We supply own-label flying cameras to a large electronics retailer, which reopens our prices every year. Its customers want a foldable camera quadcopter drone to take along on walks and holidays.

1. We need 40,000 a year. It sells at the lower end of the middle price range, so parts and assembly minutes count in every price talk.
2. Take-off mass below 250 g with the battery, since stricter flying rules start there. Transport protection may be taken off.
3. Folded, with battery and propellers fitted: within 190 x 95 x 70 mm.
4. It hovers for 21 minutes on a charge, at an average draw of 27 W. Full thrust is at least twice its weight.
5. It unfolds by hand without tools. The arms keep their place in flight and in the bag, and no wires show.
6. The picture stays level while the aircraft banks up to 25 degrees. The camera looks from straight down to 20 degrees above the horizon, never touches flat ground, and is protected in the bag.
7. Live video goes to a phone. Recordings go to a microSD card that is changed without opening the aircraft.
8. It holds its position outdoors, by satellite and close to the ground.
9. It stands on a 15 degree slope without tipping.
10. The battery is swapped by hand. It is charged outside the aircraft on our present two-cell USB balance charger: 7.4 V nominal, 8.4 V and 0.8 A charging, four-way plug at 1.5 mm pitch.
11. Users change propellers without tools, and can't fit one to the wrong motor.
12. It flies in dry air up to 40 °C.
13. The maker is a contract manufacturer of small electronics. It has machining, sheet metal, casting, plastics, printing, painting and circuit board assembly in house or nearby, and buys motors, cells, modules and fasteners from catalogues.

## Design

**Lift, and the energy for 21 minutes**

At the 250 g limit each rotor carries 0.61 N. My estimate of the pieces and wires is 266 g without the transport guard, so I size for 0.65 N.

Ideal hover power falls as the propeller grows. A 6 inch propeller needs about 6 mN m at 6,100 rpm, and the four motors then take about 23 W. The video module, camera, radio and drivers bring this to 27 W. Two 1,600 mAh cells hold 11.8 Wh; 80% of that lasts 0.35 h, or 21 minutes. A 4 inch propeller would raise the motors' share by half, to about 35 W, and the time would drop to about 15 minutes.

The motor is a bought 1503 outrunner of 2,000 rpm/V, driving directly. It is rated at 9 mN m and gives 17.5 at 4 A. Full throttle should give 1.8 N a rotor: 7.2 N against a weight of 2.6 N, or 2.8 times.

**Two storeys of arms**

Fixed arms with these rotors would span some 340 mm, so the arms fold along the flanks. On one level, two arms of 81 mm from pivot to motor end need pivots 162 mm apart. With nose and tail the body would pass 195 mm, and the propellers would cross.

I put the front hinges 28.4 mm above the rear ones, so the rear rotors slide under the folded front arms. The folded motors then lie 18.5 mm apart lengthwise, and the propellers together take 170 mm. With 7 inch propellers they would take 196 mm, which is too long.

**A hinge that snaps and stays level**

A plain friction hinge can creep off its stop in flight, and a locking button adds a piece and a hand movement. I use a sprung cam. A 2 mm steel shoulder screw is the pivot, and sets a spring of 5.8 N/mm at 4 mm of compression: 23 N. The spring presses an acetal cam into notches in the arm's root. The notches lie 5 degrees past the moulded stops, so the cam keeps pressing the arm onto the stop.

Without friction that is 23 N x 2.4 mm/rad = 55 mN m. Friction may leave only 25, still above the rotor's reaction of 17.5.

The same spring holds the arm down. Its lever to the root's inboard edge is 5.3 mm and the rotor's is 77 mm, which gives 1.6 N, or nearly 1.8 N with the weight of arm and motor. That is just full throttle. Beyond it the root rises 0.1 mm and meets the upper cheek.

**Arms with the wires inside**

Each arm is a channel of glass-filled nylon, 11 mm wide at the root with 1.1 mm walls, closed from below by a screwed cover. Full thrust bends the beam to about 3 MPa, so moulding and knocks set the wall. The leads leave beside the pivot in a slack bow that takes up the fold.

**Propellers keyed to their motors**

Screwed propellers need a tool. Mine press down 0.4 mm, twist 45 degrees and rise on a spring, so that two hooks sit in pockets under the motor's top. Thrust and spring both pull the hooks into the pockets. One hand has hooks 34 degrees wide, too wide for the other motor's 26 degree opening. The other hand's hooks reach in to 3.2 mm radius, where the wrong motor opens only to 3.65.

**A battery that drops in from above**

A pack that slides in from the tail would take the place of the satellite receiver, which needs open sky and distance from the supply leads. So the pack drops into an open bay onto ten upright blades, and two sprung hooks catch under the rims. Five blades a pole at 5 A carry 25 A, against a 16 A peak. Pinching both buttons frees the pack. The charging socket is in the pack's rear end.

**A level picture under the nose**

Levelling by cropping would keep only 60% of a 16:9 picture's width at 25 degrees of bank. A camera that only tilts can't level at all. I use two direct-drive axes: roll 30 degrees each way, tilt from 90 down to 25 up, with end stops 3 degrees further. The tilt motor, 2.2 g hanging 9 mm off the roll axis, loads it with 0.2 mN m; the roll motor is rated at 1.5. Four silicone dampers carry the unit. A smoked polycarbonate guard snaps over it for the bag.

**Standing on a slope**

Three rubber feet under the belly leave about 8 mm of base on each side of the centre of mass. With that centre some 33 mm up, the aircraft would tip at about 14 degrees. So a leg folds down from each front arm and the front stands about 210 mm wide. The nearest tipping line is then 42 mm away. Even with the centre of mass at the full height of 61 mm it would tip only beyond 34 degrees.

On a side slope the load also pushes the lower leg's tip inward, toward folding. With a stop 10 degrees past upright, only friction would hold the leg. So it opens to 25 degrees past upright and is 34.8 mm long, which puts its tip 13 mm outboard of its pin and 32 mm below. On 15 degrees the load's line leans inward by 32 x tan 15 = 8.6 mm over that height. It still passes 4 mm outboard of the pin, and so holds the leg on its stop.

**Heat in a closed belly**

The video module gives off 1.8 W. With a 55 mm finned sink it has about 4,000 mm² of surface and warms by some 40 K in still air. The motor board has a 28 mm length of the same aluminium profile on an insulating pad. Both sinks hang over slots in the belly, and the flanks have vents. I estimate the motor board at 80 °C hovering in 45 °C air, against 125 °C allowed for its parts.

**Moulds for 40,000**

This volume pays for moulds, so nearly every structural plastic piece is injection moulded, with 0.6 degrees of draft on its main walls. The body is three painted ABS shells with walls of 1 to 1.3 mm: nose hood, upper shell with the bay, lower shell with the lower hinge cheeks. The seam steps down behind the front hinges, so both hinge levels open at a parting line. Arms, legs and propellers are 30% glass-filled nylon for stiffness. The pack's case is flame-retardant PC-ABS. Both sinks share one extrusion.

**Assembly and service**

The lower shell takes the flow camera, video module, antennas, gimbal and the two main boards. The finished arms go in from above, then cams, springs and pivot screws, and their plugs press into the motor board. The top, with nose hood, battery connector and receiver already fitted, closes over them and keys the cams. Its leads have enough slack to lift it 60 mm for repair. The pack is built apart and its lid welded on, so it isn't repairable.

**Check against the brief**

- Cost at 40,000 a year: not costed. There are 58 screws besides the four pivots; moulds, parts and assembly minutes must be priced before release.
- Mass below 250 g: missed, at an estimated 266 g. Thinner shells might not fill in the mould. Taking 16 g from the cells would cut the flight to about 17 minutes. The cells must therefore hold their 11.8 Wh in under 50 g instead of 66, some 240 Wh/kg; whether such cells give 16 A, and at what price, has to be found out. Neither such cells nor the hinge curtains named below are in the model that follows, and it can't be released without them. What the curtains weigh must come off the cells too.
- Folded size: met, 171 x 83 x 61 mm of the 190 x 95 x 70 allowed, with the propellers turned along the body.
- 21 minutes at 27 W: to be tested; the calculation leaves no margin, so the new cells must make up any shortfall.
- Thrust: 2.8 times the weight by calculation; to be tested.
- Arms: they fold without tools. Holding level at full throttle has no reserve, so the hinge needs a stronger spring; to be tested.
- No wires showing: met along the arms, missed at the hinges, where a little of the leads can be seen through the openings, and at the camera, whose leads hang in short loops behind it. A thin, soft curtain in each hinge's opening must hide the leads and give way to the folding arm, if the fold leaves room; whether the camera's loops may show is a question to the buyer.
- Camera: range met in hover, 30 degrees of roll for the 25 asked, and 25 up to 90 down for 20 up to 90 down. With the nose more than 5 degrees down it can't look 20 up; the buyer must say whether forward flight needs that. It clears flat ground by about 7 mm at the roll stops. The guard covers it in the bag.
- Live video: to be tested. Card: reached through a slot in the right flank. Its end lies about 1 mm inside the skin, too deep to grip, so the module has a push-push socket that brings the card out, and the slot has a dip about 8 mm wide for the fingernail that presses it in. Gripping and pressing it are to be tested.
- Position holding: satellite receiver and flow camera fitted; to be tested.
- 15 degree slope: to be tested. With the legs open the aircraft's weight stays well inside its base, and on a side slope it presses the lower leg onto its stop.
- Battery swap: by hand, with two buttons to pinch. The pull that ten blades need isn't shown, and must be taken from the connector's data.
- Charger: the socket has four ways at 1.5 mm, and 0.8 A is a gentle half of the cells' 1.6 Ah an hour. The order of the ways must be compared with the charger's.
- Propellers: met, no tools and no wrong fit: 34 degree hooks meet a 26 degree opening, and hooks at 3.2 mm radius an edge at 3.65.
- 40 °C air: to be tested. At full throttle with no air moving, the motor board may reach its limit in about a minute, and the aircraft could fall. So a thermistor beside the drivers makes the controller ease the throttle toward hovering from 105 °C, 20 K below the limit; whether that comes in time is to be tested. The video module would reach about 85 °C in the belly's 45 °C air; its limit has to be got from its maker, and the cells' warming calculated.

Other weak spots: the centre of mass lies about 5 mm ahead of the rotors' middle, so the front rotors carry about 7% more than their share. The shells' inside corners are mostly sharp and no drop resistance is shown. A 10 N side knock at a front motor puts about 85 N on the small open stop. A 10 N landing knock at a leg's tip puts about 120 N on its heel, which bears only 1.1 mm outboard of the pin against the tip's 13. Before release the corners need radii, and the stresses in stop and heel must be worked out and both enlarged if too weak; then come drop tests.

design.py (build123d, millimetres) builds the pieces and their assembly, and ends with product, the parts list, where each made piece names the folder of its shop programs. Its other words: bodies: what moves as one, the first standing still; joins: how the copies of a body hold; joints: a tree, each at 0 in the pose drawn; after: joints that move first; holds_by: the pair that keeps a setting, or hand, or load; lifted: off the floor for this move; stops: copies that meet at the end of a range; followers: pushed along until they touch; springs: their two ends; cables: drawn only; order: each copy with the way it comes from, and how far; show: about six seconds of the product at work; beside: lies by the product; yearly: how many are made in a year; spec: the ratings, loads, sizes and flows of such a product; drives: what moves each axis; tools: tool points with their payload; balances: it walks, flies, swims or balances. Part 1 of 3:

FILE: design.py
import math
from functools import cache
from itertools import accumulate

from build123d import *


# Folding camera quadcopter. The nose points to -x and the left side faces -y.
# Plans are lists of corners (x, y, radius), side profiles of corners (x, z, radius).
SIDES = (-1, 1)
WALL, UPPER_WALL, HOOD_WALL = 1.2, 1.3, 1
DRAFT = 0.6  # degrees, on the moulded walls; short faces and small holes have none
SHUT_OFF = 6  # times the draft, on notches and windows where the mould's halves slide shut
SEAM_GAP = 0.15

# Screws: 1.4 mm thread-forming into plastic, M1.6 into the motors, M1.4 in the gimbal
SCREW_D, SCREW_HEAD, SCREW_HEAD_H = 1.4, 2.7, 1.16
PILOT, CLEARANCE, COUNTERBORE = 1.1, 1.7, 3.1
BOSS, TOWER = 3.3, 5.2
SHORT, MEDIUM, LONG = 4, 5, 7

# Fuselage
BELLY, BELLY_FRONT, BELLY_STEP = 1.5, 4, (-13.4, -10)
SEAM_LOW, SEAM_HIGH = 10, 38
FLANK = 17.6
KEEL_Y, KEEL_END = 12.35, 56
FUSELAGE = [(47, FLANK, 150), (71.8, 16, 5)]
SEAM = [(-90, SEAM_HIGH, 0), (-8.8, SEAM_HIGH, 3), (-3.2, SEAM_LOW, 3), (95, SEAM_LOW, 0)]
UPPER_FRONT = -48.3
TAIL_EDGE, TAIL_TOP = (56.5, 55.5), 60
TAIL_CROWN = [(UPPER_FRONT, 11.2, 0), (47, 11.2, 100), (59, 9.6, 4)]
TAIL_ROOF = [(42, 59.3, 0), (76, 57.6, 0), (76, 70, 0), (42, 70, 0)]
VENT_PANEL = [(3.2, 22, 1.8), (36.7, 22, 1.8), (37.7, 15, 1.8), (4.2, 15, 1.8)]
VENTS, VENT_FIRST, VENT_PITCH, VENT_W, VENT_Z, VENT_SLANT = 8, 6.3, 4, 1.4, (16.9, 20.5), 0.5

# Battery bay
BAY_FRONT, BAY_REAR, BAY_HALF, BAY_FLOOR = -33.4, 45.6, 13.2, 20.6
RIM_HIGH, RIM_LOW, RIM_LIP, RIM_INNER = 49.1, 33.4, 0.6, 16.4
RIM = [(-55, RIM_HIGH, 0), (2.5, RIM_HIGH, 2.8), (6, RIM_LOW, 2.2), (44.5, RIM_LOW, 2.2), (45, 70, 0), (-55, 70, 0)]
LEDGE = 47.9
CATCH_X, CATCH_Y, CATCH_SILL = (19, 30), 15, 29.3
PIPS = [(-32.3, RIM_HIGH), (38.7, RIM_LOW)]
LABEL_X, LABEL_L, LABEL_W, LABEL_R, LABEL_T = 14, 36, 16.4, 0.5, 0.2
BAY_SCREW, DEEP_SCREW, BAY_POST = (1.7, 10.8), (40.2, 9.2), 18.2
BLADES, BLADE_PITCH, BLADE_X, BLADE_TOP = 10, 2, -38.1, 50.9
BLADE_WAIST, BLADE_TAIL, BLADE_HOLE = 0.7, 0.35, 1  # half of a blade's width in the housing and in the board, and its hole there
CONNECTOR_W, CONNECTOR_L, CONNECTOR_H, CONNECTOR_Z = 3.4, 21.6, 3.9, 43.7

# Nose hood. The crown is an arc from nose to bay; across, it is flat in the middle and rolls off to each side.
CROWN_TOP, CROWN_X, CROWN_R = 58, -32, 145
CROWN_HALF, CROWN_BLEND, CROWN_SLOPES = 11.5, 2.2, (22, 28)  # degrees, at the nose and at the bay
# One crease wraps round the nose and fades into the shoulders. Rows: the crown's edge (x, y), the crease's foot and the shoulder's brim (x, y, z)
CREASE = [
    ((-70.3, 0), (-75, 0, 46.4), (-86, 0, 38)),
    ((-70, 8), (-75, 9, 46.4), (-86, 12, 38)),
    ((-69.2, 14.4), (-74.4, 15.5, 46.3), (-84, 24, 38)),
    ((-68.1, 17.5), (-70.8, 18.8, 46.6), (-75, 32, 39)),
    ((-65.7, 19.5), (-66.6, 20.3, 47.6), (-65, 35, 42.4)),
    ((-61, 20.8), (-61.2, 21.6, 49), (-59.5, 35, 44.9)),
    ((-54, 21.7), (-54, 22.3, 50.1), (-53.5, 35, 45.5)),
    ((-47, 22.3), (-47, 22.9, 51.2), (-47, 35, 45.7)),
    ((-38, 22), (-38, 22.9, 51.8), (-38, 35, 46)),
    ((-26, 20.6), (-26, 21.6, 52.5), (-26, 35, 45.6)),
    ((-13, 20), (-13, 21, 51.7), (-13, 35, 44.4)),
]
SHOULDER = [(-74.2, 19, 4.5), (-65.9, 20.9, 1.5), (-63.6, 31.5, 3.5), (-35.2, 31.5, 3)]
HOOD_PLAN = SHOULDER + [(-31.8, 24, 3), (-21.6, 24, 1), (-16.3, 18.6, 0)]
HOOD_EDGE = [50, 49, 44, 46.3, 50, 50.2, 51.4]
HOOD_CHAMFER = (3.6, 6.5)
HOOD_REAR, HOOD_NOTCH = -41, 17.6
NOTCH_PLAN = [(HOOD_REAR, 14.4, 1), (HOOD_REAR + 1.4, HOOD_NOTCH, 0.6), (0, HOOD_NOTCH, 0)]

# Cheeks of the hinges
POCKET = 11
FRONT_FLOOR, REAR_FLOOR = 32.4, 4
FRONT_MOUTH, FRONT_MOUTH_END, REAR_MOUTH = -62.4, -20.2, 78.9
CHIN = 29
CHIN_CURVE = [(-73.2, 41, 0), (-70.6, CHIN, 4.5)]
CAMERA_WALL, CAMERA_BAY = -47.4, 10.8
FRONT_CHEEK = SHOULDER + [(-31.8, 23.3, 3), (-25.8, 23.1, 1), (-18, 15, 0)]
REAR_CHEEK = [(52.5, 15, 0), (62.5, 31.6, 7), (80.7, 31.6, 2), (80.7, 18.8, 6), (69, 6.5, 0)]
REAR_CHEEK_TOP, REAR_CHEEK_EDGE = 20.4, [18.6, 18.4, 17.4, 17, 18.6]
REAR_CHEEK_CROWN = [(53.7, 14.3, 0), (63.2, 30.4, 5.6), (77.4, 30.4, 0.8), (77.4, 18.4, 5), (67.6, 7.8, 0)]
REAR_CHEEK_ROUND = [0, 0, 1, 1, 0.5]  # its top edge at each corner: 0 a chamfer, 1 a round
REAR_TRAY = [(39, 15.9, 0), (48.3, 22.2, 2.5), (56, 22.3, 0.5), (61.8, 32, 7), *REAR_CHEEK[2:]]
REAR_MOUTH_FRONT = {1: (38.5, 48.5), -1: (39.5, 44.5)}  # between these the strake's lower edge, and the tray's lip, sweep to a point on the seam
REAR_OPENING, OPENING_POINT = (59, 8), 3.4  # in the flank: the high end of its upper edge (x, z), and the height of its point
STRAKE = [(37, 16.5, 0), (44, 17.7, 8), (49, 20.8, 7), (70, 21.9, 0)]
STRAKE_CREST = [(40, 15.4, 0), (45.6, 17.1, 3), (48.8, 19.7, 3), (69.5, 20.9, 0)]
STRAKE_EDGE, STRAKE_TOP = [20.4, 20.5, 20.5, 18.4], (23.5, 20.3)

# Arms, in their own frame: x along the arm, z = 0 on the lower cheek
PIVOT_Y, FRONT_PIVOT, REAR_PIVOT = 23.5, -54.4, 70.7
SWEEP, FOLD = 10, 97
ARMS = [(True, -1), (True, 1), (False, -1), (False, 1)]  # front or rear, and side
ARM_L, FRONT_OFFSET, REAR_OFFSET = 72, 2.8, 1.8  # the motors stand outboard of the folded beams
ARM_HALF, ARM_FLAT, ARM_BEVEL, ARM_WALL = 5.5, 3.9, 2.7, 1.1
ARM_UNDER, ARM_TOP, FRONT_TAPER = 0.4, 10.6, 0.6  # each side of a front arm draws in toward the motor
FRONT_SEAT, REAR_SEAT = 11.2, 7.4
SEAT_D, SEAT_BORE, SEAT_DEPTH = 18.5, 16.1, 2.6
COVER_FROM, COVER_SCREWS, LIGHT_X = 10.5, (18, 54), 30
LENS_CUP = 1.9
LEAD_D, GRIP_X, GRIP_Y, GRIP_Z = 0.9, 13.2, 2.65, 3.7  # the rib that pinches the four leads against the arm's wall

# Hinge: a shoulder screw with a nut under the lower cheek carries the spring, which presses the cam on the arm and the arm on the cheek.
PIN_D, PIN_THREAD, PIN_PITCH, PIN_RELIEF, PIN_SHOULDER, PIN_TIP = 2, 1.6, 0.35, (1.15, 0.4), -0.7, -2.4
PIN_HEAD, PIN_KEY, NUT, NUT_BOSS = (5.3, 1.4), (1.5, 0.9), (3.2, 1.3), 6.2
THRUST_D, WEB_Z, TRACK_Z, EYE_TOP, BUSH_D, HINGE_PLAY = 4.4, 2.4, 4.4, 10.75, 3.85, 0.1
CAM_D, CAM_BORE, CAM_Z, CAM_TOP, CAM_LIFT, CAM_LEAD = 7.6, 5.6, 4.6, 12.5, 0.7, 0.5
LOBE_TIP, LOBE_SLOPE, OVERTRAVEL = 7, 24, 5  # degrees: half a lobe's tip, its flank in a mm of height, and the notches' lead past the stops
CAM_KEY, SOCKET_D, SPRING_SEAT = 1.8, 10.4, 13.4
OPEN_STOP = {True: (5, 8.4), False: (6.4, 8.9)}  # from and to, along a front and a rear arm
HINGE_SPRING = dict(wire=0.75, outer=5.5, active_coils=5, free_length=11.6, fitted_length=7.6)

# Front legs
LEG_X, LEG_Z, LEG_L, LEG_HALF, LEG_KNUCKLE, LEG_BACK, LEG_OPEN = 70, -1.8, 34.8, 6.6, 1.9, -0.6, 115
LEG_CHEEK, LEG_CHEEK_PLAY, LEG_CHEEK_END = 1, 0.2, 61  # its cheeks rise beside the arm, and end short of the hinge block
BLOCK_FROM, BLOCK_HALF, BLOCK_STEPS = 63.2, (6.6, 6), (1.7, 3)
LEG_PIN_D, LEG_PIN_L, LEG_PRESS, LUG_Y, LUG_BORE = 1.5, 12, 0.04, (0.8, 2.6), 1.7
RING_CORD, RING_GAP = 1, 0.8  # an O-ring squeezed beside each lug brakes the leg

# 1503 outrunner, from its mounting face
BELL_D, BELL_FROM, BELL_TOP, BELL_PLATE, SHAFT_D = 18.3, 3, 11.5, 1, 2
MOTOR_BASE_D, MOTOR_BASE_H, MOTOR_PCD, MOTOR_SCREWS = 15.7, 2.5, 10, 3
STATOR_D, STATOR_Z, STATOR_H, TUBE_D = 15, 4.2, 3, 6.2
FLUX_RING_D, FLUX_RING_T, FLUX_RING_H = 17.8, 0.55, 6  # the steel behind the magnets
BEARING_D, BEARING_H, BEARINGS_Z = 5, 2, (0.8, 6)

# Propeller 6 x 3 inch, from the top of the bell.
# Rows: radius, leading and trailing edge, height on the axis, blade angle, thickness
BLADE_ROWS = [
    (3, 3.7, 3.6, 4.0, 8, 2.1), (5.5, 3.9, 3.6, 4.1, 9, 2.1), (8, 4.2, 3.7, 4.4, 11, 2.1), (11, 4.9, 4.9, 4.9, 13, 1.9),
    (14, 5.5, 7.6, 5.4, 15, 1.7), (17, 6.0, 9.9, 5.7, 16, 1.5), (20, 6.3, 11.0, 5.9, 16, 1.4), (24, 6.6, 11.3, 6.0, 16, 1.35),
    (30, 6.7, 10.6, 6.1, 16, 1.3), (38, 6.6, 9.2, 6.2, 15, 1.2), (47, 6.2, 7.7, 6.4, 14, 1.15), (56, 5.5, 6.4, 6.6, 12, 1.1),
    (65, 4.7, 5.1, 6.8, 11, 1.05), (71, 4.1, 4.3, 6.9, 10, 1.0), (74, 3.8, 3.9, 7.0, 9, 1.0), (75.4, 3.3, 3.4, 7.0, 9, 1.0), (76, 2.4, 2.5, 7.0, 9, 1.0),
]
BLADE_LAND = 0.6  # edges thick enough to fill
HUB_D, HUB_BORE, HUB_FROM, HUB_TOP, CAP_TOP = 11.2, 9, 0.8, 6.7, 8
HUB_HOLE, HUB_WEB, CLAW_AT, CLAW_DEPTH, CLAW_TWIST = 2.05, (3.8, 5.6), 48, 2, 45
CLAWS = {-1: (34, 3.8), 1: (22, 3.2)}  # span and hook's radius by spin: one is too wide for the other's bell, and one too deep
SPRING_GRIP, CAP_RIDGE = (5, 0.6), 0.3  # the seat that opens the spring's end coil by 0.2, and the cap's welding ridge
HOOK_SEAT = 0.4  # the hooks rise this far into pockets under the bell's top
HUB_SPRING = dict(wire=0.45, outer=5.7, active_coils=2, free_length=6, fitted_length=HUB_WEB[0])

# Camera guard
GUARD_HALF, GUARD_WALL, GUARD_REAR = 17.3, 1.1, -48
GUARD_NOSE = [(-72.4, 45, 0), (-77.4, 25, 3), (-77.4, 3.2, 4.5)]
GUARD_BARB_X, GUARD_BARB_Z, GUARD_BARB, GUARD_RAMPS = -52.3, (16, 23), 0.8, (30, 50)
GUARD_RAIL, GUARD_RAIL_X, GUARD_RAIL_Z, GUARD_PLAY = 1.7, -58, 7.8, 0.08  # a rail on the fuselage backs each of its walls

# Gimbal: roll motor on the mount, tilt motor on the yoke
ROLL_Z, TILT_X, ROLL, TILT_UP, TILT = 18, -66.3, 30, 25, 90
GIMBAL_D, GIMBAL_H, GIMBAL_BASE, GIMBAL_PCD, GIMBAL_BORE = 11, 4.6, 1.8, 6.4, 2
GIMBAL_WALL, MOUNT_X, MOUNT_Z = 1.1, -51.1, 30.6
DAMPERS, DAMPER_NECK = [(x, 6 * side) for x in (-66.5, -56.5) for side in SIDES], 3
CASE_HALF, CASE_R, CASE_WALL, CASE_SCREW = 6.8, 4, 1, 4.35
STOP_GAP, ROLL_BLOCK, TILT_BLOCK = 3, 12, (-32, 7)  # degrees: the end stops' distance from each range, and the blocks that they meet
ROLL_BLOCK_R = (7, 8.2)  # from and to; it stands clear of the yoke's plate, so that only the ears meet it
CAMERA_SLOT = (1.8, 7.2)  # passes the plugs of the camera's leads
SENSOR, SENSOR_FRONT, SENSOR_BACK, LENS_D, LENS_FRONT = 8.4, 3.6, 1.4, 7, 8.8

# Boards and modules
BOARD_Z, BOARD_T, BOARD_HALF = 12, 1, 14.5
MOTOR_BOARD, MOTOR_BOARD_SCREWS = (-42, -5), [(-23.5, 12 * side) for side in SIDES]
FLIGHT_BOARD, FLIGHT_BOARD_SCREW = (7, 57), (10, -11.5)
POWER_BOARD, POWER_SCREW_Y, POWER_PLUG_X, POWER_PLUG_Y = (-42.6, -35), 12.7, -43.2, 2.5
VOLTS, PEAK_AMPS, MOTOR_AMPS = 7.4, 16, 4
SUPPLY_WIRES, VIDEO_SOCKET_Y, FLOW_SOCKET_Y, RADIO_SOCKET = [(-32.2, 0), (-28.1, 0)], -9, 9.7, (45.8, 8.4)
ARM_SOCKET_Y, ARM_SOCKET, ARM_SOCKET_INSET, ARM_PITCH, ARM_PLUG = 7.2, (5.8, 10.8, 1.8), 3.6, 1.7, (4.6, 9.4)
LIGHT_WIRES = [(-5.6, 0), (-8.3, 0)]
HOOD_SCREW, NOSE_SCREW, TAIL_SCREW = (-45, 11.5), (-64.5, 15), (74.2, 16.2)
VIDEO_X, VIDEO_Z, VIDEO_SIZE, VIDEO_CAN, VIDEO_SCREWS = 26, 9.3, 24, (16, 2), [(16.2, 9.8), (35.8, -9.8)]
CARD_X, CARD_TOP, CAMERA_SOCKET_Y, ANTENNA_SOCKETS_Y = (18.6, 31), 11.6, -4.6, (-9.4, 6.4)
CARD_DIP = [(20.3, SEAM_LOW - 1, 0), (21.3, 13.4, 2), (28.3, 13.4, 2), (29.3, SEAM_LOW - 1, 0)]  # over the card's slot, for the fingernail that presses it in
SINK_FINS, SINK_W, SINK_H, SINK_L, SINK_X = 5, 14.4, 3.8, 55, 18.5  # with the module's faces 4000 mm2, so 1.8 W warm it by 40 K in still air
MOTOR_SINK_L, MOTOR_SINK_X, MOTOR_PAD_T = 28, -27.5, 2  # the same profile under the motor board, on a soft pad that takes in the parts there
ANTENNA, ANTENNA_X, ANTENNA_Z, TAIL_ANTENNA_Z = (22, 6), -28, 24, 6.2
FLOW_X, FLOW_Z, FLOW_LENS, FLOW_SCREW_Y = 52, 7, 5.6, 6.5
GPS_X, GPS_Z, GPS_MOUNTS, GROMMET_H = 57.3, 48.6, [(x, 10.3 * side) for x in (51, 63.6) for side in SIDES], 3.2
SLEEVE_D, SLEEVE_FLANGE, MODULE_T, SUPPLY_LEAD = 2, 0.3, 0.8, 1.8
REAR_FEET, FRONT_FOOT = [(60, 10 * side) for side in SIDES], (-39, 0)

# Flight battery, drawn as it sits in the bay
PACK_PLAY, PACK_WALL, PACK_SEAM, PACK_EDGE, PACK_HALF = 0.3, 1, 52, 56.4, 17.2
PACK_CROWN = (58, 59.3)  # it rises from the hood's height to the tail's
PACK_FRONT, PACK_REAR, PACK_BOARD_Z = -40.7, 44, 53
PACK_LANDS, LAND_PLAY, WELD_RIDGE, PACK_ROUND = (-28, 36), 0.1, 0.3, 1.6
PACK_BOARD, PACK_SCREWS_X, PACK_SCREW_Y, PACK_BUTTON_X = (-39.4, 44.3), (-34.5, 11, 38), 14, 4
PORT_X, PORT_W, PORT_H = 43.6, 9.4, 4.4  # the charging socket, JST ZH with 4 ways, and its notch
CELL_LEADS = [(-12.5, y) for y in (-8.2, -2.8, 2.8, 8.2)]
PACK_LAMPS = [(-4, 3 * k - 4.5) for k in range(4)]
CELL, CELL_X, THERMISTOR = (68, 11, 25), 8.5, (15, 0)
LATCH_Z, LATCH_SEAT, LATCH_TRAVEL, LATCH_HOOK, LATCH_RESERVE = 42, 13.1, 1.1, 0.8, 0.4
LATCH_BUTTON, LATCH_REST = (37.5, 46), 52.5
LATCH_SPRING = dict(wire=0.35, outer=3.6, active_coils=3, free_length=5.1, fitted_length=3.5)


# ---------------------------------------------------------------- features of moulded pieces

CUT, KEEP = Mode.SUBTRACT, Mode.INTERSECT
CROSS = Plane((0, 0, 0), x_dir=(0, 0, 1), z_dir=(1, 0, 0))  # for sections across x, with corners (z, -y, radius)


def lean(height):
    """How far a drafted wall leans over a height."""
    return height * math.tan(math.radians(DRAFT))


def polar(radius, angle):
    return radius * math.cos(math.radians(angle)), radius * math.sin(math.radians(angle))


def both(half):
    """A whole plan from the corners on its +y side."""
    return half + [(x, -y, r) for x, y, r in reversed(half)]


def mirrored(values):
    """One for each corner of a whole plan, from those of its +y side."""
    return values + values[::-1]


def paired(x, y):
    return [(x, y * side) for side in SIDES]


def oblong(x0, x1, y0, y1, r=0):
    return [(x0, y0, r), (x1, y0, r), (x1, y1, r), (x0, y1, r)]


def wedge(inner, outer, first, last):
    """A plan whose flanks point at the axis."""
    return [(*polar(r, a), 0) for r, a in ((inner, first), (outer, first), (outer, last), (inner, last))]


def hexagon(flats):
    return [(*polar(flats / math.sqrt(3), 60 * k), 0) for k in range(6)]


def inset(corners, by):
    """The outline moved inward; outward if by is negative."""
    around = list(zip(corners[-1:] + corners[:-1], corners, corners[1:] + corners[:1]))
    turn = math.copysign(1, sum(p[0] * q[1] - q[0] * p[1] for _, p, q in around))
    moved = []
    for before, (x, y, r), after in around:
        a = Vector(before[1] - y, x - before[0]).normalized() * turn
        b = Vector(y - after[1], after[0] - x).normalized() * turn
        way = (a + b) * (by / (1 + a.dot(b)))
        moved.append((x + way.X, y + way.Y, r and max(r - by * math.copysign(1, a.cross(b).Z * turn), 0.3)))
    return moved


def level(corners, z, plane=Plane.XY):
    """A closed outline with rounded corners at the height z, or at one height for each corner."""
    heights = z if isinstance(z, list) else [z] * len(corners)
    points = [plane.from_local_coords((x, y, h)) for (x, y, _), h in zip(corners, heights)]
    edges, bends = [], []
    for before, p, after, (_, _, r) in zip(points[-1:] + points[:-1], points, points[1:] + points[:1], corners):
        a, b = (before - p).normalized(), (after - p).normalized()
        half = math.radians(a.get_angle(b)) / 2
        bends.append((p + a * (r / math.tan(half)), p + (a + b).normalized() * (r / math.sin(half) - r), p + b * (r / math.tan(half))))
    for bend, following, (_, _, r) in zip(bends, bends[1:] + bends[:1], corners):
        edges += [Edge.make_three_point_arc(*bend)] if r else []
        edges.append(Edge.make_line(bend[2], following[0]))
    return Wire(edges)


def stack(*levels, mode=Mode.ADD):
    """Straight walls from outline to outline."""
    faces = Solid.make_loft(levels, ruled=True).faces()
    add(Solid(Shell([Face(f.outer_wire()) if f.geom_type == GeomType.BSPLINE and f.is_planar else f for f in faces])).fix(), mode=mode)


def prism(plan, z0, z1, draft=1, mode=Mode.ADD, plane=Plane.XY):
    """The plan at z0, drawn to z1: it narrows on the way (draft 1), widens (-1) or keeps its size (0)."""
    stack(level(plan, z0, plane), level(inset(plan, draft * lean(abs(z1 - z0))), z1, plane), mode=mode)


def skin(*faces):
    """The solid inside these faces, with its flat ends closed."""
    shell = Shell(faces)
    rims = [edge for edge in shell.edges() if sum(edge in face.edges() for face in shell.faces()) == 1]
    return Solid(Shell([*shell.faces(), *(Face(rim) for rim in Wire.combine(rims))])).fix()


def across(profile, y0, y1, mode=Mode.ADD):
    """A side profile drawn from y0 to y1."""
    add(Solid.extrude(Face(level(profile, -y0, Plane.XZ)), (0, y1 - y0, 0)), mode=mode)


def peg(d, z0, z1, places=((0, 0),), draft=1, mode=Mode.ADD, plane=Plane.XY):
    """Round bosses or holes: d across at z0, drawn to z1 with a prism's draft."""
    way, height = plane.z_dir * math.copysign(1, z1 - z0), abs(z1 - z0)
    seats = [Plane(plane.from_local_coords((x, y, z0)), z_dir=way) for x, y in places]
    far = d / 2 - draft * lean(height)
    add([Solid.make_cone(d / 2, far, height, s) if draft else Solid.make_cylinder(d / 2, height, s) for s in seats], mode=mode)


def turned(profile, start=0, span=360, mode=Mode.ADD):
    """A profile of corners (radius, z, rounding) turned about z."""
    add(Solid.revolve(Face(level(profile, 0, Plane.XZ)), span, Axis.Z).rotate(Axis.Z, start), mode=mode)


def lead_in(d, z, size=0.3):
    """The chamfer at the top of a bore, to be cut."""
    return Solid.make_cone(d / 2, d / 2 + size, size, Plane.XY.offset(z - size))


def screw_boss(places, root, face, depth=4.8, plane=Plane.XY):
    """Bosses from root to face, with a pilot hole and its lead-in."""
    way, r = math.copysign(1, root - face), PILOT / 2
    corners = [(0, depth), (r, depth), (r + lean(depth), 0.3), (r + 0.25, 0), (BOSS / 2, 0), (BOSS / 2 + lean(abs(root - face)), abs(root - face)), (0, abs(root - face))]
    with BuildPart() as boss:
        turned([(x, face + way * z, 0) for x, z in corners])
    add([plane * Pos(x, y) * boss.part for x, y in places])


def screw_tower(places, skin, face, plane=Plane.XY):
    """Towers from the outer skin in to face."""
    peg(TOWER, face, skin + math.copysign(0.5, face - skin), places, -1, plane=plane)


def tower_hole(places, skin, face, mode=Mode.ADD, plane=Plane.XY):
    """Their counterbores: the screw's head bears on a floor 1 thick."""
    way, deep = math.copysign(1, skin - face), abs(skin - face) + 0.5
    corners = [(0, -0.1), (CLEARANCE / 2, -0.1), (CLEARANCE / 2, 1), (COUNTERBORE / 2, 1), (COUNTERBORE / 2 + lean(deep), deep), (0, deep)]
    with BuildPart() as hole:
        turned([(x, face + way * z, 0) for x, z in corners])
    add([plane * Pos(x, y) * hole.part for x, y in places], mode=mode)


def pivot(front, side):
    """The frame of an open arm."""
    x, floor, swept = (FRONT_PIVOT, FRONT_FLOOR, 90 + SWEEP) if front else (REAR_PIVOT, REAR_FLOOR, 90 - SWEEP)
    return Location((x, side * PIVOT_Y, floor), (0, 0, side * swept))


def hand_of(front, side):
    """+1 where an arm's motor is set off toward its own +y."""
    return side if front else -side


def motor_centre(front, hand):
    return ARM_L, hand * (FRONT_OFFSET if front else REAR_OFFSET)


def arm_half(front, x):
    return ARM_HALF - front * FRONT_TAPER * x / ARM_L


def hinge_socket(front, ceiling):
    """In an upper cheek: the ring over the arm's eye that keys the cam, and ribs that centre the pin's head. Each has a lead-in."""
    mouth, bore, head, slot = EYE_TOP + HINGE_PLAY, CAM_D / 2 + 0.15, (PIN_HEAD[0] + HINGE_PLAY) / 2, (CAM_KEY + HINGE_PLAY) / 2
    with BuildPart() as socket:
        turned([(bore + 0.35, mouth, 0), (SOCKET_D / 2, mouth, 0), (SOCKET_D / 2 + lean(ceiling - mouth), ceiling, 0), (bore - lean(ceiling - mouth), ceiling, 0), (bore, mouth + 0.35, 0)])
        prism(both([(mouth - 0.1, slot + 0.4, 0), (mouth + 0.35, slot, 0), (SPRING_SEAT + 0.2, slot, 0)]), -6, 6, 0, CUT, CROSS)
        with PolarLocations(0, 4, 45):
            across([(head + 0.45, SPRING_SEAT, 0), (bore + 0.5, SPRING_SEAT, 0), (bore + 0.5, ceiling, 0), (head, ceiling, 0), (head, SPRING_SEAT + 0.45, 0)], -0.5, 0.5)
    add([pivot(front, side) * socket.part for side in SIDES])


def nut_pockets(mode=Mode.ADD):
    for front, side in ARMS:
        prism(hexagon(NUT[0] + 0.1), PIN_SHOULDER, -4, 0, mode, Plane(pivot(front, side)))


def hinge_seat(front, root, top):
    """On a lower cheek: the boss and the inboard rib on which the arm's eye stands, a land under its beam, and the stops for the open and the folded arm."""
    for side in SIDES:
        plane, hand = Plane(pivot(front, side)), hand_of(front, side)
        folded = Plane(pivot(front, side) * Rot(0, 0, -hand * FOLD))
        peg(THRUST_D, WEB_Z, root, draft=-1, plane=plane)
        peg(NUT_BOSS, ARM_UNDER - HINGE_PLAY, root, draft=-1, plane=plane)
        prism(oblong(-6.6 if front else -8.8, 0, -0.75, 0.75), WEB_Z, root, -1, plane=plane)
        prism(oblong(0, 7.2, -0.6, 0.6), ARM_UNDER - HINGE_PLAY, root + 0.1, -1, plane=plane)
        near, far = OPEN_STOP[front]
        with BuildPart() as stop:  # a post in the mouth's corner, and a sill under the arm that ties it to the pivot's land
            prism(oblong(near, far, hand * (arm_half(front, near) + 0.02), hand * 10), root, top, plane=plane)
            prism(oblong(near + 0.1, far + 1, hand * 7, -hand * 0.5), ARM_UNDER - HINGE_PLAY, root + 0.1, -1, plane=plane)
            add(lower_cheeks(WALL / 4), mode=KEEP)
        add(stop.part)
        rib, reach = (14, 7.6) if front else (9, 8.3)
        prism(oblong(rib, rib + 1.2, -hand * (arm_half(front, rib) + 0.02), -hand * reach), root, top, plane=folded)


# ---------------------------------------------------------------- fuselage
# Each form(t) is a shell's outer body, moved inward by t.


def body_plan(front):
    return both([(front, FLANK, 0)] + FUSELAGE)


def seam_zone(shift, z):
    """The side profile between the stepped seam, raised by shift, and the height z."""
    return inset(SEAM + [(SEAM[-1][0], z, 0), (SEAM[0][0], z, 0)], shift if z > SEAM_HIGH else -shift)


def bay_plan(t=0):
    return inset(oblong(BAY_FRONT, BAY_REAR, -BAY_HALF, BAY_HALF, 1), -t)


@cache
def tower_form(t):
    plan, foot = inset(body_plan(UPPER_FRONT), t), SEAM_LOW - 2
    edge = [z - 0.6 * t for z in (TAIL_EDGE[0], *TAIL_EDGE, *TAIL_EDGE[::-1], TAIL_EDGE[0])]
    with BuildPart() as form:
        stack(level(inset(plan, lean(foot - SEAM_LOW)), foot), level(inset(plan, lean(TAIL_EDGE[0] - SEAM_LOW)), edge), level(both(TAIL_CROWN), TAIL_TOP - 1.15 * t))
        across(inset(TAIL_ROOF, -t), -25, 25, CUT)
        if t:
            across(inset(RIM, -RIM_LIP - t), -25, 25, CUT)
        else:
            across(RIM, -25, 25, CUT)
            across(inset(RIM, -RIM_LIP), -RIM_INNER, RIM_INNER, CUT)
        prism(bay_plan(t), BAY_FLOOR - t, 70, -1, CUT)
        prism(oblong(-55, BAY_FRONT + 3, -BAY_HALF - 0.2 - t, BAY_HALF + 0.2 + t), LEDGE - t, 52, 0, CUT)
    return form.part


@cache
def upper_cheeks(t):
    """The rear hinges' housings, chamfered ahead and outboard and rounded behind, and the strakes that run from them to a point on the flank."""
    plan, crown = inset(both(REAR_CHEEK), t), inset(both(REAR_CHEEK_CROWN), 0.4 * t)
    edge, heights, top = inset(plan, lean(9)), mirrored([z - 0.4 * t for z in REAR_CHEEK_EDGE]), REAR_CHEEK_TOP - t
    bulges = mirrored([0.5 + 0.19 * k for k in REAR_CHEEK_ROUND])
    middle = [tuple(q + (p - q) * k for p, q in zip(a, b)) for a, b, k in zip(edge, crown, bulges)]
    levels = [level(inset(plan, lean(-2)), SEAM_LOW - 2), level(edge, heights), level(middle, [z + (top - z) * k for z, k in zip(heights, bulges)]), level(crown, top)]
    strake, crest = inset(both(STRAKE), t), inset(both(STRAKE_CREST), 0.4 * t)
    with BuildPart() as form:
        add(skin(*Shell.make_loft(levels[:2]).faces(), *Shell.make_loft(levels[1:]).faces()))
        slope = [STRAKE_TOP[0] + (STRAKE_TOP[1] - STRAKE_TOP[0]) * (x - STRAKE_CREST[0][0]) / (STRAKE_CREST[-1][0] - STRAKE_CREST[0][0]) - t for x, _, _ in crest]
        stack(level(strake, SEAM_LOW - 1), level(inset(strake, lean(12)), mirrored([z - 0.4 * t for z in STRAKE_EDGE])), level(crest, slope))
        prism(bay_plan(0.5 + t / 2), BAY_FLOOR - 0.5 - t, 25, -1, CUT)
    return form.part


@cache
def rear_mouth(way):
    """Opens the rear cheeks from the seam up (way 1) or down (-1). Its ends lean, and the upper one's corners are round."""
    z, start = (REAR_FLOOR + POCKET, SEAM_LOW - 3) if way > 0 else (REAR_FLOOR, SEAM_LOW + 3)
    lead, back = REAR_MOUTH_FRONT[way]
    with BuildPart() as mouth:
        across([(lead, start, 0), (back, z, 2 * (way > 0)), (REAR_MOUTH - lean(SHUT_OFF * 7), z, 1.8 * (way > 0)), (REAR_MOUTH + lean(SHUT_OFF * 2), start, 0)], -45, 45)
        prism(both([(35, 46, 0), (90, 46, 0), (90, 24.7, 0), (58, 14, 0), (35, 14, 0)]), 0, 20, 0, KEEP)
    return mouth.part


@cache
def upper_pockets():
    with BuildPart() as room:
        add(upper_cheeks(UPPER_WALL))
        prism(oblong(30, STRAKE[2][0] + 0.5, -30, 30), 24, SEAM_LOW - 4, 1, CUT)
        add(rear_mouth(1))
        prism(inset(body_plan(30), -0.2), 23, SEAM_LOW - 4, mode=CUT)
    return room.part


def vent_slot(k):
    x, (low, high) = VENT_FIRST + k * VENT_PITCH - VENT_W / 2, VENT_Z
    return [(x, low, 0), (x + VENT_W, low, 0), (x + VENT_W - VENT_SLANT, high, 0), (x - VENT_SLANT, high, 0)]


@cache
def vents():
    """Each flank's eight slots in their shallow panel."""
    with BuildPart() as openings:
        across(VENT_PANEL, -FLANK + 0.3, -20)
        for k in range(VENTS):
            across(vent_slot(k), -15.5, -20)
    return [openings.part, openings.part.mirror(Plane.XZ)]


def catch_pocket(mode=Mode.ADD):
    """The battery's hooks catch here, under the rim."""
    prism(oblong(*CATCH_X, -CATCH_Y, CATCH_Y), CATCH_SILL, RIM_LOW + 1, -1, mode)


@cache
def bay_openings():
    with BuildPart() as openings:
        catch_pocket()
        prism(inset(oblong(LABEL_X - LABEL_L / 2, LABEL_X + LABEL_L / 2, -LABEL_W / 2, LABEL_W / 2, LABEL_R), -0.2), BAY_FLOOR - LABEL_T, BAY_FLOOR + 1, 0)
        prism(inset(connector_plan(), -0.15), LEDGE - 2, LEDGE + 1, 0)
        peg(CLEARANCE, LEDGE - 2, LEDGE + 1, paired(*HOOD_SCREW), 0)
        tower_hole(paired(*BAY_SCREW), BAY_FLOOR, BAY_POST)
        tower_hole(paired(*DEEP_SCREW), BAY_FLOOR, BOARD_Z + BOARD_T)
    return openings.part


def upper_trim():
    """What lies under the upper shell's seam; the bay hangs down into it."""
    with BuildPart() as under:
        across(seam_zone(0, -30), -70, 70)
        prism(oblong(*CARD_X, FLANK - 3, FLANK + 20), CARD_TOP, SEAM_LOW - 1, -1)  # the memory card's slot, on the right
        across(CARD_DIP, FLANK - 3, FLANK + 20)
        prism(bay_plan(UPPER_WALL + 0.3), BAY_FLOOR - 2, 45, -1, CUT)
    return under.part


def notch_front(z, gap=0):
    """A corner on the sloping front edge of the lower shell's notch."""
    lead, back = REAR_MOUTH_FRONT[-1]
    return back + gap + (lead - back) * (z - REAR_FLOOR) / (SEAM_LOW + 3 - REAR_FLOOR), z, 0


def flank_tongues():
    """They hang from the seam into the lower shell's notches, and give the opening in each flank its rising upper edge."""
    x, z = REAR_OPENING
    with BuildPart() as tongues:
        prism(inset(body_plan(30), 0.02), SEAM_LOW, BELLY)
        prism(inset(body_plan(20), UPPER_WALL), SEAM_LOW, BELLY, -1, CUT)
        across([notch_front(SEAM_LOW, SEAM_GAP), notch_front(OPENING_POINT, SEAM_GAP), (x, z, 0), (x + 0.1, SEAM_LOW, 0)], -20, 20, KEEP)
    return tongues.part


def make_upper_shell():
    with BuildPart() as fittings:
        screw_boss(GPS_MOUNTS, TAIL_TOP, GPS_Z + (MODULE_T + GROMMET_H) / 2)
        add(tower_form(UPPER_WALL / 2), mode=KEEP)
        for x, rim in PIPS:
            with Locations([(x, y, rim - RIM_LIP - 0.1) for x, y in paired(x, 15)]):
                Cone(1, 0.4, 0.55, align=(Align.CENTER, Align.CENTER, Align.MIN))
        for side in SIDES:  # makes up the wall behind the vents' panel
            prism(oblong(VENT_PANEL[0][0] - 0.5, VENT_PANEL[2][0] + 0.5, side * 16.05, side * 16.7), VENT_PANEL[2][1] - 1, RIM_LOW - 1.4, -1)
        screw_tower(paired(*BAY_SCREW), BAY_FLOOR, BAY_POST)
        screw_tower(paired(*DEEP_SCREW), BAY_FLOOR, BOARD_Z + BOARD_T)
        screw_boss(paired(BLADE_X, POWER_SCREW_Y), LEDGE - 0.3, CONNECTOR_Z, 3.6)
        screw_boss(paired(*TAIL_SCREW), REAR_CHEEK_TOP - 0.9, SEAM_LOW)
        add(flank_tongues())
        hinge_socket(False, REAR_CHEEK_TOP - REAR_FLOOR - 0.6)
    with BuildPart() as shell:
        add([tower_form(0), upper_cheeks(0)])
        add([tower_form(UPPER_WALL), upper_pockets(), upper_trim()], mode=CUT)
        add(fittings.part)
        add([bay_openings(), *vents()], mode=CUT)
    return shell.part


def chin_profile(t=0):
    """What is cut from under the nose, for the camera."""
    return inset(CHIN_CURVE + [(CAMERA_WALL - lean(CHIN), CHIN, 0), (CAMERA_WALL, 0, 0), (-90, 0, 0), (-90, 41, 0)], -t)


def camera_bay(t):
    prism(inset(oblong(-85, CAMERA_WALL - 0.6, -CAMERA_BAY, CAMERA_BAY, 1), -t), CHIN - 1 + 1.5 * t, SEAM_HIGH - WALL - SEAM_GAP + t, mode=CUT)
    across(chin_profile(t), -40, 40, CUT)


@cache
def tub_form(t):
    keel = lambda x, z: level(inset(both([(z, 16.1, 0), (z + 6, 22.1, 0), (45, 22.1, 0)]), t), x, CROSS)
    with BuildPart() as form:
        prism(inset(body_plan(-80), t - lean(2)), SEAM_HIGH + 2, 0)
        stack(keel(-85, BELLY_FRONT), keel(BELLY_STEP[0] - 0.4 * t, BELLY_FRONT), keel(BELLY_STEP[1] + 0.4 * t, BELLY), keel(85, BELLY), mode=KEEP)
        camera_bay(t)
    return form.part


def lower_cheek(half, top, bottom, t):
    plan = inset(both(half), t)
    stack(level(inset(plan, lean(-2)), top + 2), level(inset(plan, lean(top - bottom - 1.2)), bottom + 1.2 + 0.5 * t), level(inset(plan, 1 - 0.5 * t), bottom + t))


@cache
def lower_cheeks(t):
    with BuildPart() as form:
        lower_cheek(FRONT_CHEEK, SEAM_HIGH, CHIN, t)
        camera_bay(t)
        lower_cheek(REAR_TRAY, SEAM_LOW, BELLY, t)
    return form.part


def front_mouth(inner):
    for side in SIDES:
        prism(oblong(FRONT_MOUTH + 0.3, FRONT_MOUTH_END, side * inner, side * 45), FRONT_FLOOR, SEAM_HIGH + 3, -SHUT_OFF)


@cache
def lower_pockets():
    with BuildPart() as room:
        add(lower_cheeks(WALL))
        front_mouth(14)
        prism(inset(body_plan(-85), -0.15), CHIN, SEAM_HIGH + 4, mode=CUT)
        prism(oblong(30, 90, -45, 45), CHIN, 0, 0, CUT)
    with BuildPart() as rear:
        add([lower_cheeks(WALL), rear_mouth(-1)])
        prism(inset(body_plan(-85), 0.1), BELLY, SEAM_LOW + 4, mode=CUT)
        prism(oblong(-90, 30, -45, 45), 45, 0, 0, CUT)
    return [*room.solids(), *rear.solids()]


WIRE_NOTCHES = [(-52.6, -46.1, CHIN + WALL + 0.4), (62.6, 68, BELLY + WALL + 0.3)]  # x from, to and sill
VENT_SLOT, VENT_SPACING = (14, 1.4), 3
BELLY_VENTS = [(SINK_X + VENT_SPACING * (k + 0.5), 0) for k in range(-9, 9)]
MOTOR_VENTS = [(MOTOR_SINK_X + VENT_SPACING * (k + 0.5), 0) for k in range(-2, 4)]  # between the front foot and the belly's step


@cache
def wire_ways():
    """Notches from the hinges and from the gimbal into the fuselage; and the openings behind the rear trays' lips."""
    with BuildPart() as notches:
        for side in SIDES:
            for x0, x1, sill in WIRE_NOTCHES:
                prism(oblong(x0, x1, side * 13, side * 18.4), sill, sill + 9, -1)
            prism(oblong(CAMERA_WALL - 1.2, CAMERA_WALL + 2.5, side * 5.4, side * 9.4), 23.5, SEAM_HIGH + 1, -SHUT_OFF)
            across([notch_front(SEAM_LOW + 1), notch_front(BELLY + WALL), (REAR_OPENING[0], BELLY + WALL, 0), (REAR_OPENING[0] + 0.5, SEAM_LOW + 1, 0)], side * 15, side * 17.7)
    return notches.part


def rail_face(x, z):
    """The y of the rail that backs the guard's wall; both lean alike."""
    return GUARD_HALF - GUARD_WALL - GUARD_PLAY - lean(GUARD_REAR + 4 - x) - lean(CHIN - z)


def barb_plan():
    """A gentle ramp toward the nose and a steep one behind"""
    y, (on, off) = rail_face(GUARD_BARB_X, GUARD_BARB_Z[1]) + GUARD_PLAY, (GUARD_BARB / math.tan(math.radians(a)) for a in GUARD_RAMPS)
    stations = [(0, -0.5), (0, 0), (on, GUARD_BARB), (on + 0.3, GUARD_BARB), (on + 0.3 + off, 0), (on + 0.3 + off, -0.5)]
    return [(GUARD_BARB_X + x, y + out, 0) for x, out in stations]


@cache
def barb_windows():
    """Through the chin, over the barbs that hold the guard"""
    (x0, y0, _), (_, y1, _), (x1, _, _) = (barb_plan()[k] for k in (1, 2, 4))
    with BuildPart() as windows:
        flare = lean(SHUT_OFF * (CHIN + 2 - GUARD_BARB_Z[1]))
        stack(level(oblong(x0 - 0.1, x1 + 0.1, y0 - 0.2, y1 + 0.15), GUARD_BARB_Z[1]), level(oblong(x0 - 0.1 - flare, x1 + 0.1 + flare, y0 - 0.3, y1 + 0.15 + flare), CHIN + 2))
        mirror(about=Plane.XZ)
    return windows.part


@cache
def belly_openings():
    """Vents under the heat sinks, the flow camera's window, holes of screws and dampers"""
    with BuildPart() as openings:
        with BuildSketch(Plane.XY.offset(BELLY - 1)):
            with Locations(BELLY_VENTS):
                SlotOverall(*VENT_SLOT, rotation=90)
            with Locations((FLOW_X, 0)):
                Circle(FLOW_LENS / 2 + 0.2)
        with BuildSketch(Plane.XY.offset(BELLY_FRONT - 1)):
            with Locations(MOTOR_VENTS):
                SlotOverall(*VENT_SLOT, rotation=90)
        extrude(amount=WALL + 1.5)
        peg(DAMPER_NECK, SEAM_HIGH - 2, SEAM_HIGH + 1, DAMPERS, 0)
        tower_hole(paired(*TAIL_SCREW), BELLY, SEAM_LOW)
        tower_hole(paired(*NOSE_SCREW), CHIN, SEAM_HIGH)
    return openings.part

def make_lower_shell():
    floor, front_floor = BELLY + WALL - 0.3, BELLY_FRONT + WALL - 0.3
    with BuildPart() as ribs:
        prism(oblong(-15.9, -14.7, 14.9, 16.6), SEAM_HIGH - 0.5, front_floor + 0.1, -1)
        for x in (14, 32):
            prism(oblong(x - 0.7, x + 0.7, 14.85, 16.15), SEAM_LOW + 1.5, floor + 0.3, -1)  # the tip locates the upper shell
            prism(oblong(x - 0.65, x + 0.65, 15.5, 16.6), SEAM_LOW - 0.5, floor + 0.1, -1)
        prism(oblong(NOSE_SCREW[0] - 1.9, NOSE_SCREW[0] + 1.9, CAMERA_BAY + 0.6, NOSE_SCREW[1] - 1.2), SEAM_HIGH - 0.5, CHIN + WALL - 0.3, -1)
        top, back = CHIN + 0.3, CAMERA_WALL + 0.5
        nose, root = rail_face(GUARD_RAIL_X + 1.5, top), rail_face(back, top)
        prism([(back, root, 0), (GUARD_RAIL_X + 1.5, nose, 0), (GUARD_RAIL_X, nose - 0.3, 0), (GUARD_RAIL_X, nose - GUARD_RAIL, 0), (back, root - GUARD_RAIL, 0)], top, GUARD_RAIL_Z)
        prism(barb_plan(), *reversed(GUARD_BARB_Z))
        mirror(about=Plane.XZ)
    with BuildPart() as keels:  # stiffen the low part behind the seam's step, and brace the bay's tall posts
        x, y = BAY_SCREW[0], KEEL_Y
        prism(oblong(MOTOR_BOARD_SCREWS[1][0] + 0.6, KEEL_END, y, y + WALL), BOARD_Z - 0.8, floor, -1)
        for station in (SEAM[2][0] - 2, x):
            prism(oblong(station - 0.6, station + 0.6, y - 0.4, FLANK), SEAM_LOW - 0.5, floor + 0.1, -1)
        mirror(about=Plane.XZ)
        add(tub_form(WALL / 2), mode=KEEP)
        prism(oblong(CARD_X[0] - 0.3, CARD_X[1] + 0.3, y - 1, y + 2), VIDEO_Z + 0.4, BOARD_Z, -1, CUT)  # the card's socket lies across it
    with BuildPart() as seats:
        hinge_seat(True, CHIN + WALL - 0.3 - FRONT_FLOOR, SEAM_HIGH - 0.3 - FRONT_FLOOR)
        hinge_seat(False, floor - REAR_FLOOR, SEAM_LOW - 0.3 - REAR_FLOOR)
    with BuildPart() as posts:
        screw_boss(MOTOR_BOARD_SCREWS, front_floor, BOARD_Z)
        screw_boss([FLIGHT_BOARD_SCREW], floor, BOARD_Z)
        screw_boss(paired(*DEEP_SCREW), floor, BOARD_Z, 5.6)
        screw_boss(paired(*BAY_SCREW), floor, BAY_POST)
        screw_boss(VIDEO_SCREWS, floor, VIDEO_Z, 3.8)
        for x, y in VIDEO_SCREWS:  # webs to the keels
            prism(oblong(x - 0.6, x + 0.6, y + math.copysign(1.2, y), math.copysign(KEEL_Y + 0.3, y)), VIDEO_Z - 0.5, floor + 0.1, -1)
        screw_boss(paired(FLOW_X, FLOW_SCREW_Y), floor, FLOW_Z, 3.8)
        screw_tower(paired(*TAIL_SCREW), BELLY, SEAM_LOW)
        screw_tower(paired(*NOSE_SCREW), CHIN, SEAM_HIGH)
    with BuildPart() as pin_holes:
        for front, side in ARMS:
            peg(PIN_D + 0.05, WEB_Z, PIN_SHOULDER, draft=0, plane=Plane(pivot(front, side)))
            add(pivot(front, side) * lead_in(PIN_D + 0.05, WEB_Z))
        nut_pockets()
    with BuildPart() as shell:
        add([tub_form(0), lower_cheeks(0)])
        across(seam_zone(-SEAM_GAP, 70), -40, 40, CUT)
        add([tub_form(WALL), *lower_pockets(), wire_ways()], mode=CUT)
        add([ribs.part, keels.part, seats.part, posts.part])
        add([belly_openings(), barb_windows(), pin_holes.part], mode=CUT)
    return shell.part


def crown_height(x, y):
    aft = 1 - ((x - CROWN_X) / (CREASE[0][0][0] - CROWN_X)) ** 4 * (x < CROWN_X)
    slope = math.tan(math.radians(CROWN_SLOPES[0] + (CROWN_SLOPES[1] - CROWN_SLOPES[0]) * aft))
    fall = sum(CROWN_BLEND * math.log1p(math.exp((side * y - CROWN_HALF) / CROWN_BLEND)) for side in SIDES)
    return CROWN_TOP - CROWN_R + math.sqrt(CROWN_R ** 2 - (x - CROWN_X) ** 2) - slope * fall


def hood_top(t):
    """Crown, crease and shoulders, lofted between horseshoe curves that run round the nose. The innermost lies in the battery's notch."""
    rows, ribs = [[(x, -y, *z) for x, y, *z in row] for row in CREASE[:0:-1]] + CREASE, []
    end = CREASE[-1][0][0]
    for edge, foot, brim in rows:
        inward = (Vector(edge) - Vector(foot[:2])).normalized() * 0.6 * t
        x, y, _ = Vector(edge) + inward
        crown = [(end + (x - end) * (0.4 + 0.1 * k), y * (0.28 + 0.12 * k)) for k in range(7)]
        rib = [Vector(*p, crown_height(*p) - t) for p in crown] + [Vector(p) + inward - Vector(0, 0, 0.9 * t) for p in (foot, brim)]
        ribs.append(rib + [Vector(p.X, p.Y, CHIN) for p in (rib[-1], rib[0])])
    run = [0, *accumulate(math.dist(a[1], b[1]) for a, b in zip(rows, rows[1:]))]
    curves = [Edge.make_spline(list(points), parameters=run) for points in zip(*ribs)]
    bands = [Face.make_surface_from_curves(a, b) for a, b in zip(curves[6:], curves[7:] + curves[:1])]
    return skin(*Shell.make_loft([Wire([curve]) for curve in curves[:7]]).faces(), *bands)


@cache
def hood_form(t):
    plan, (run, rise) = inset(both(HOOD_PLAN), t), HOOD_CHAMFER
    edge = mirrored([z - 0.3 * t for z in HOOD_EDGE])
    with BuildPart() as form:
        stack(level(inset(plan, lean(-2)), SEAM_HIGH - 2), level(inset(plan, 0.2), edge), level(inset(plan, run), [z + rise for z in edge]), level(inset(plan, run + 0.3), 62))
        prism(inset(both(NOTCH_PLAN), -t), SEAM_HIGH - 3, 63, -1, CUT)
        add(hood_top(t), mode=KEEP)
    return form.part


def hood_trim():
    """All that lies under the hood's rim: the seam, the arms' pockets and the upper shell's nose."""
    top = FRONT_FLOOR + POCKET
    with BuildPart() as under:
        across([(-120, 0, 0), (-120, SEAM_HIGH, 0), (FRONT_MOUTH, SEAM_HIGH, 0), (FRONT_MOUTH + 0.3, top, 1.5), (-23.5, top, 2), (-19.8, SEAM_HIGH, 0), (30, SEAM_HIGH, 0), (30, 0, 0)], -70, 70)
        for side in SIDES:  # room for the folded arms
            prism(oblong(-26, -10, side * 19.3, side * 40), top, 30, -SHUT_OFF)
        prism(both([(x, HOOD_NOTCH + HOOD_WALL + 0.3, 0) for x in (-46, HOOD_REAR + 4.5)]), RIM_HIGH + 0.2, 30, -SHUT_OFF)
        prism(oblong(-44, HOOD_REAR + 5, -BAY_HALF + 0.2, BAY_HALF - 0.2), LEDGE + 0.15, 52, -1, CUT)
    return under.part


def make_nose_hood():
    edge, span = FRONT_FLOOR + POCKET + 0.1, SOCKET_D / 2 - 0.4
    with BuildPart() as inner:
        # two beams from hinge to hinge, and ribs that tie them to the four screws and to the wings
        for x in (FRONT_PIVOT - span, FRONT_PIVOT + span):
            prism(oblong(x - 0.55, x + 0.55, -32, 32), edge, 58, -1)
        for side in SIDES:
            prism(oblong(NOSE_SCREW[0], FRONT_PIVOT + span, side * NOSE_SCREW[1] - 0.55, side * NOSE_SCREW[1] + 0.55), edge + 0.3, 58, -1)
            prism(oblong(FRONT_PIVOT + span, HOOD_SCREW[0] - 1, side * HOOD_SCREW[1] - 0.55, side * HOOD_SCREW[1] + 0.55), LEDGE + 0.4, 58, -1)
            prism(oblong(FRONT_PIVOT + span, -33, side * 20.7, side * 21.8), edge + 0.3, 58, -1)
        hinge_socket(True, 22)
        screw_boss(paired(*HOOD_SCREW), 58, LEDGE)
        screw_boss(paired(*NOSE_SCREW), 56, SEAM_HIGH)
        add(hood_form(HOOD_WALL / 2), mode=KEEP)
    with BuildPart() as hood:
        add(hood_form(0))
        add(hood_form(HOOD_WALL), mode=CUT)
        add(hood_trim(), mode=CUT)
        add(inner.part)
    return hood.part


@cache
def guard_form(t):
    nose = GUARD_NOSE + [(GUARD_REAR + 3, GUARD_NOSE[-1][1], 0), (GUARD_REAR + 3, GUARD_NOSE[0][1], 0)]
    half = lambda z: GUARD_HALF - lean(CHIN - z)
    section = both([(BELLY_FRONT - 0.4, half(BELLY_FRONT) - 1.4, 1), (BELLY_FRONT + 3, half(BELLY_FRONT + 3), 1.5), (50, half(50), 0)])
    with BuildPart() as form:
        prism(inset(section, t), GUARD_REAR + 4, -80, plane=CROSS)
        across(inset(nose, t), -20, 20, KEEP)
    return form.part


def guard_trim():
    """What the chin and the camera wall take from the guard. Under the hinge cheeks its upper edge falls by the shut-off's lean"""
    return [(-72.9, 37.8, 0), (-70.9, CHIN - 0.2, 4.8), (GUARD_REAR, CHIN - 0.2 - lean(SHUT_OFF * 20), 0), (GUARD_REAR, -40, 0), (0, -40, 0), (0, 80, 0), (-120, 80, 0), (-120, 38.4, 0)]


def guard_window():
    return inset(oblong(GUARD_BARB_X, barb_plan()[-1][0], *GUARD_BARB_Z), -GUARD_PLAY)


def make_camera_guard():
    with BuildPart() as guard:
        add(guard_form(0))
        add(guard_form(GUARD_WALL), mode=CUT)
        across(guard_trim(), -20, 20, CUT)
        across(guard_window(), -20, 20, CUT)
    return guard.part


def make_label():
    with BuildPart() as label:
        with BuildSketch():
            RectangleRounded(LABEL_L, LABEL_W, LABEL_R)
        extrude(amount=LABEL_T)
    return label.part


def connector_plan():
    return oblong(BLADE_X - CONNECTOR_W / 2, BLADE_X + CONNECTOR_W / 2, -CONNECTOR_L / 2, CONNECTOR_L / 2)


# ---------------------------------------------------------------- arms, hinges and legs

MOTOR_HOLES = [polar(MOTOR_PCD / 2, 360 * k / MOTOR_SCREWS) for k in range(MOTOR_SCREWS)]


def lobes(inner, outer, tip, top):
    """Two teeth across the arm, with radial flanks of 40 degrees. Under the spring they hold 85 mN m, and press the arm on its stop with 25."""
    sector = lambda half: [(*polar(r, 90 + a), 0) for r, a in ((1, -half), (6, -half), (6, half), (1, half))]
    with BuildPart() as pair:
        with PolarLocations(0, 2):
            stack(level(sector(LOBE_TIP), tip), level(sector(LOBE_TIP + LOBE_SLOPE * (top - tip)), top))
        turned(oblong(inner, outer, tip - 1, top + 1), mode=KEEP)
    return pair.part


def beam(front, t, x0, x1, mode=Mode.ADD):
    """The arm's chamfered beam, moved inward by t."""
    def section(x):
        top, wide = ARM_TOP + ((FRONT_SEAT if front else REAR_SEAT) - 0.15 - ARM_TOP) * x / (ARM_L - SEAT_D / 2), arm_half(front, x)
        half = [(ARM_UNDER - 2 * t, wide + lean(2 * t), 0), (top - ARM_BEVEL, wide - 0.12, 0.6 + t), (top, wide - ARM_HALF + ARM_FLAT, 0.6 + t)]
        return level(inset(both(half), t), x, CROSS)

    stack(section(x0), section(x1), mode=mode)


def eye_relief(start=-8):
    """Room under the arm's eye, in which the wires swing."""
    return [(start, -1, 0), (start, WEB_Z, 0), (3, WEB_Z, 0), (4.2, -1, 0)]


def lead_way(hand, width=6):
    """The leads' way out of the channel, open to the side so that they take a wide bend as the arm folds."""
    return oblong(2, 8, -hand * 2.3, -hand * width)


def lead_slot(hand):
    return oblong(ARM_L - SEAT_D / 2 - 2, ARM_L - 5.6, hand * 0.6 - 2, hand * 0.6 + 2)


def arm(front, hand):
    rim, seat = FRONT_SEAT if front else REAR_SEAT, [motor_centre(front, hand)]
    face = rim - SEAT_DEPTH
    with BuildPart() as channel:
        beam(front, ARM_WALL, 3.6, ARM_L - 2)
        peg(CAM_D + 2.6, -2, rim + 2, mode=CUT, draft=-1)
        peg(SEAT_D - 0.3, -2, rim + 2, seat, -1, CUT)
        prism(oblong(GRIP_X, GRIP_X + ARM_WALL, -hand * (GRIP_Y + arm_half(front, GRIP_X) - ARM_HALF), hand * 6), ARM_UNDER + ARM_WALL + 0.1, ARM_TOP, -1, CUT)
        prism(oblong(GRIP_X, GRIP_X + ARM_WALL, -6, 6), GRIP_Z, ARM_TOP, -1, CUT)
        web = OPEN_STOP[front][1] - 0.3  # backs the wall where it meets the open stop, and ends short of the leads
        prism(oblong(web - ARM_WALL, web, -hand * 1.5, hand * 6), -2, ARM_TOP, -1, CUT)
    with BuildPart() as body:
        beam(front, 0, 0, ARM_L - 2.5)
        peg(2 * ARM_HALF - 0.3, ARM_UNDER, EYE_TOP)
        peg(SEAT_D, ARM_UNDER, rim, seat)
        if front:  # the leg's stepped hinge block, which runs into the motor's seat
            for half, top in zip(BLOCK_HALF, BLOCK_STEPS):
                prism(both([(BLOCK_FROM + (BLOCK_HALF[0] - half) / 2, half, 0.3), (ARM_L - 1, half - 0.4, 0)]), ARM_UNDER, top)
        add(channel.part, mode=CUT)
        # eye: thrust face, bore for the cam, a long bush on the pin, and a notch each past the open and the folded stop
        across(eye_relief(), -7, 7, CUT)
        prism(lead_way(hand), WEB_Z, -1, -1, CUT)
        peg(CAM_D + 0.15, TRACK_Z, EYE_TOP + 1, draft=-1, mode=CUT)
        add(lead_in(CAM_D + 0.2, EYE_TOP), mode=CUT)
        notch = lobes(BUSH_D / 2 + 0.05, CAM_D / 2, TRACK_Z - CAM_LIFT - OVERTRAVEL / LOBE_SLOPE, CAM_Z)
        add([notch.rotate(Axis.Z, hand * angle) for angle in (-OVERTRAVEL, FOLD + OVERTRAVEL)], mode=CUT)
        peg(BUSH_D, TRACK_Z, ARM_TOP)
        peg(PIN_D + HINGE_PLAY, 0, EYE_TOP, draft=0, mode=CUT)
        add(lead_in(PIN_D + HINGE_PLAY, ARM_TOP), mode=CUT)
        # motor seat, with a ledge for the cover
        peg(SEAT_BORE, face, rim + 2, seat, -1, CUT)
        peg(SEAT_BORE + 0.2, ARM_UNDER + ARM_WALL, -1, seat, 0, CUT)
        peg(SEAT_BORE - 1.2, face - WALL, 0, seat, -1, CUT)
        way = arm_half(front, ARM_L - 10) - ARM_WALL - 0.1
        prism(oblong(ARM_L - 12, ARM_L - 4, -way, way), ARM_UNDER + ARM_WALL, -1, 0, CUT)
        prism(lead_slot(hand), face + 1.1, -1, -1, CUT)
        peg(1.9, face - 2, face + 1, [(ARM_L + x, seat[0][1] + y) for x, y in MOTOR_HOLES], 0, CUT)
        peg(4, face - 2, face + 1, seat, 0, CUT)
        for x in COVER_SCREWS:
            roof = ARM_TOP + (rim - ARM_TOP) * x / ARM_L - ARM_WALL
            screw_boss([(x, 0)], roof + 0.1, ARM_UNDER + 2.4, 3.5)
    return body.part


def make_front_left_arm():
    return arm(True, -1)


def make_front_right_arm():
    return arm(True, 1)


def make_rear_left_arm():
    return arm(False, 1)


def make_rear_right_arm():
    return arm(False, -1)
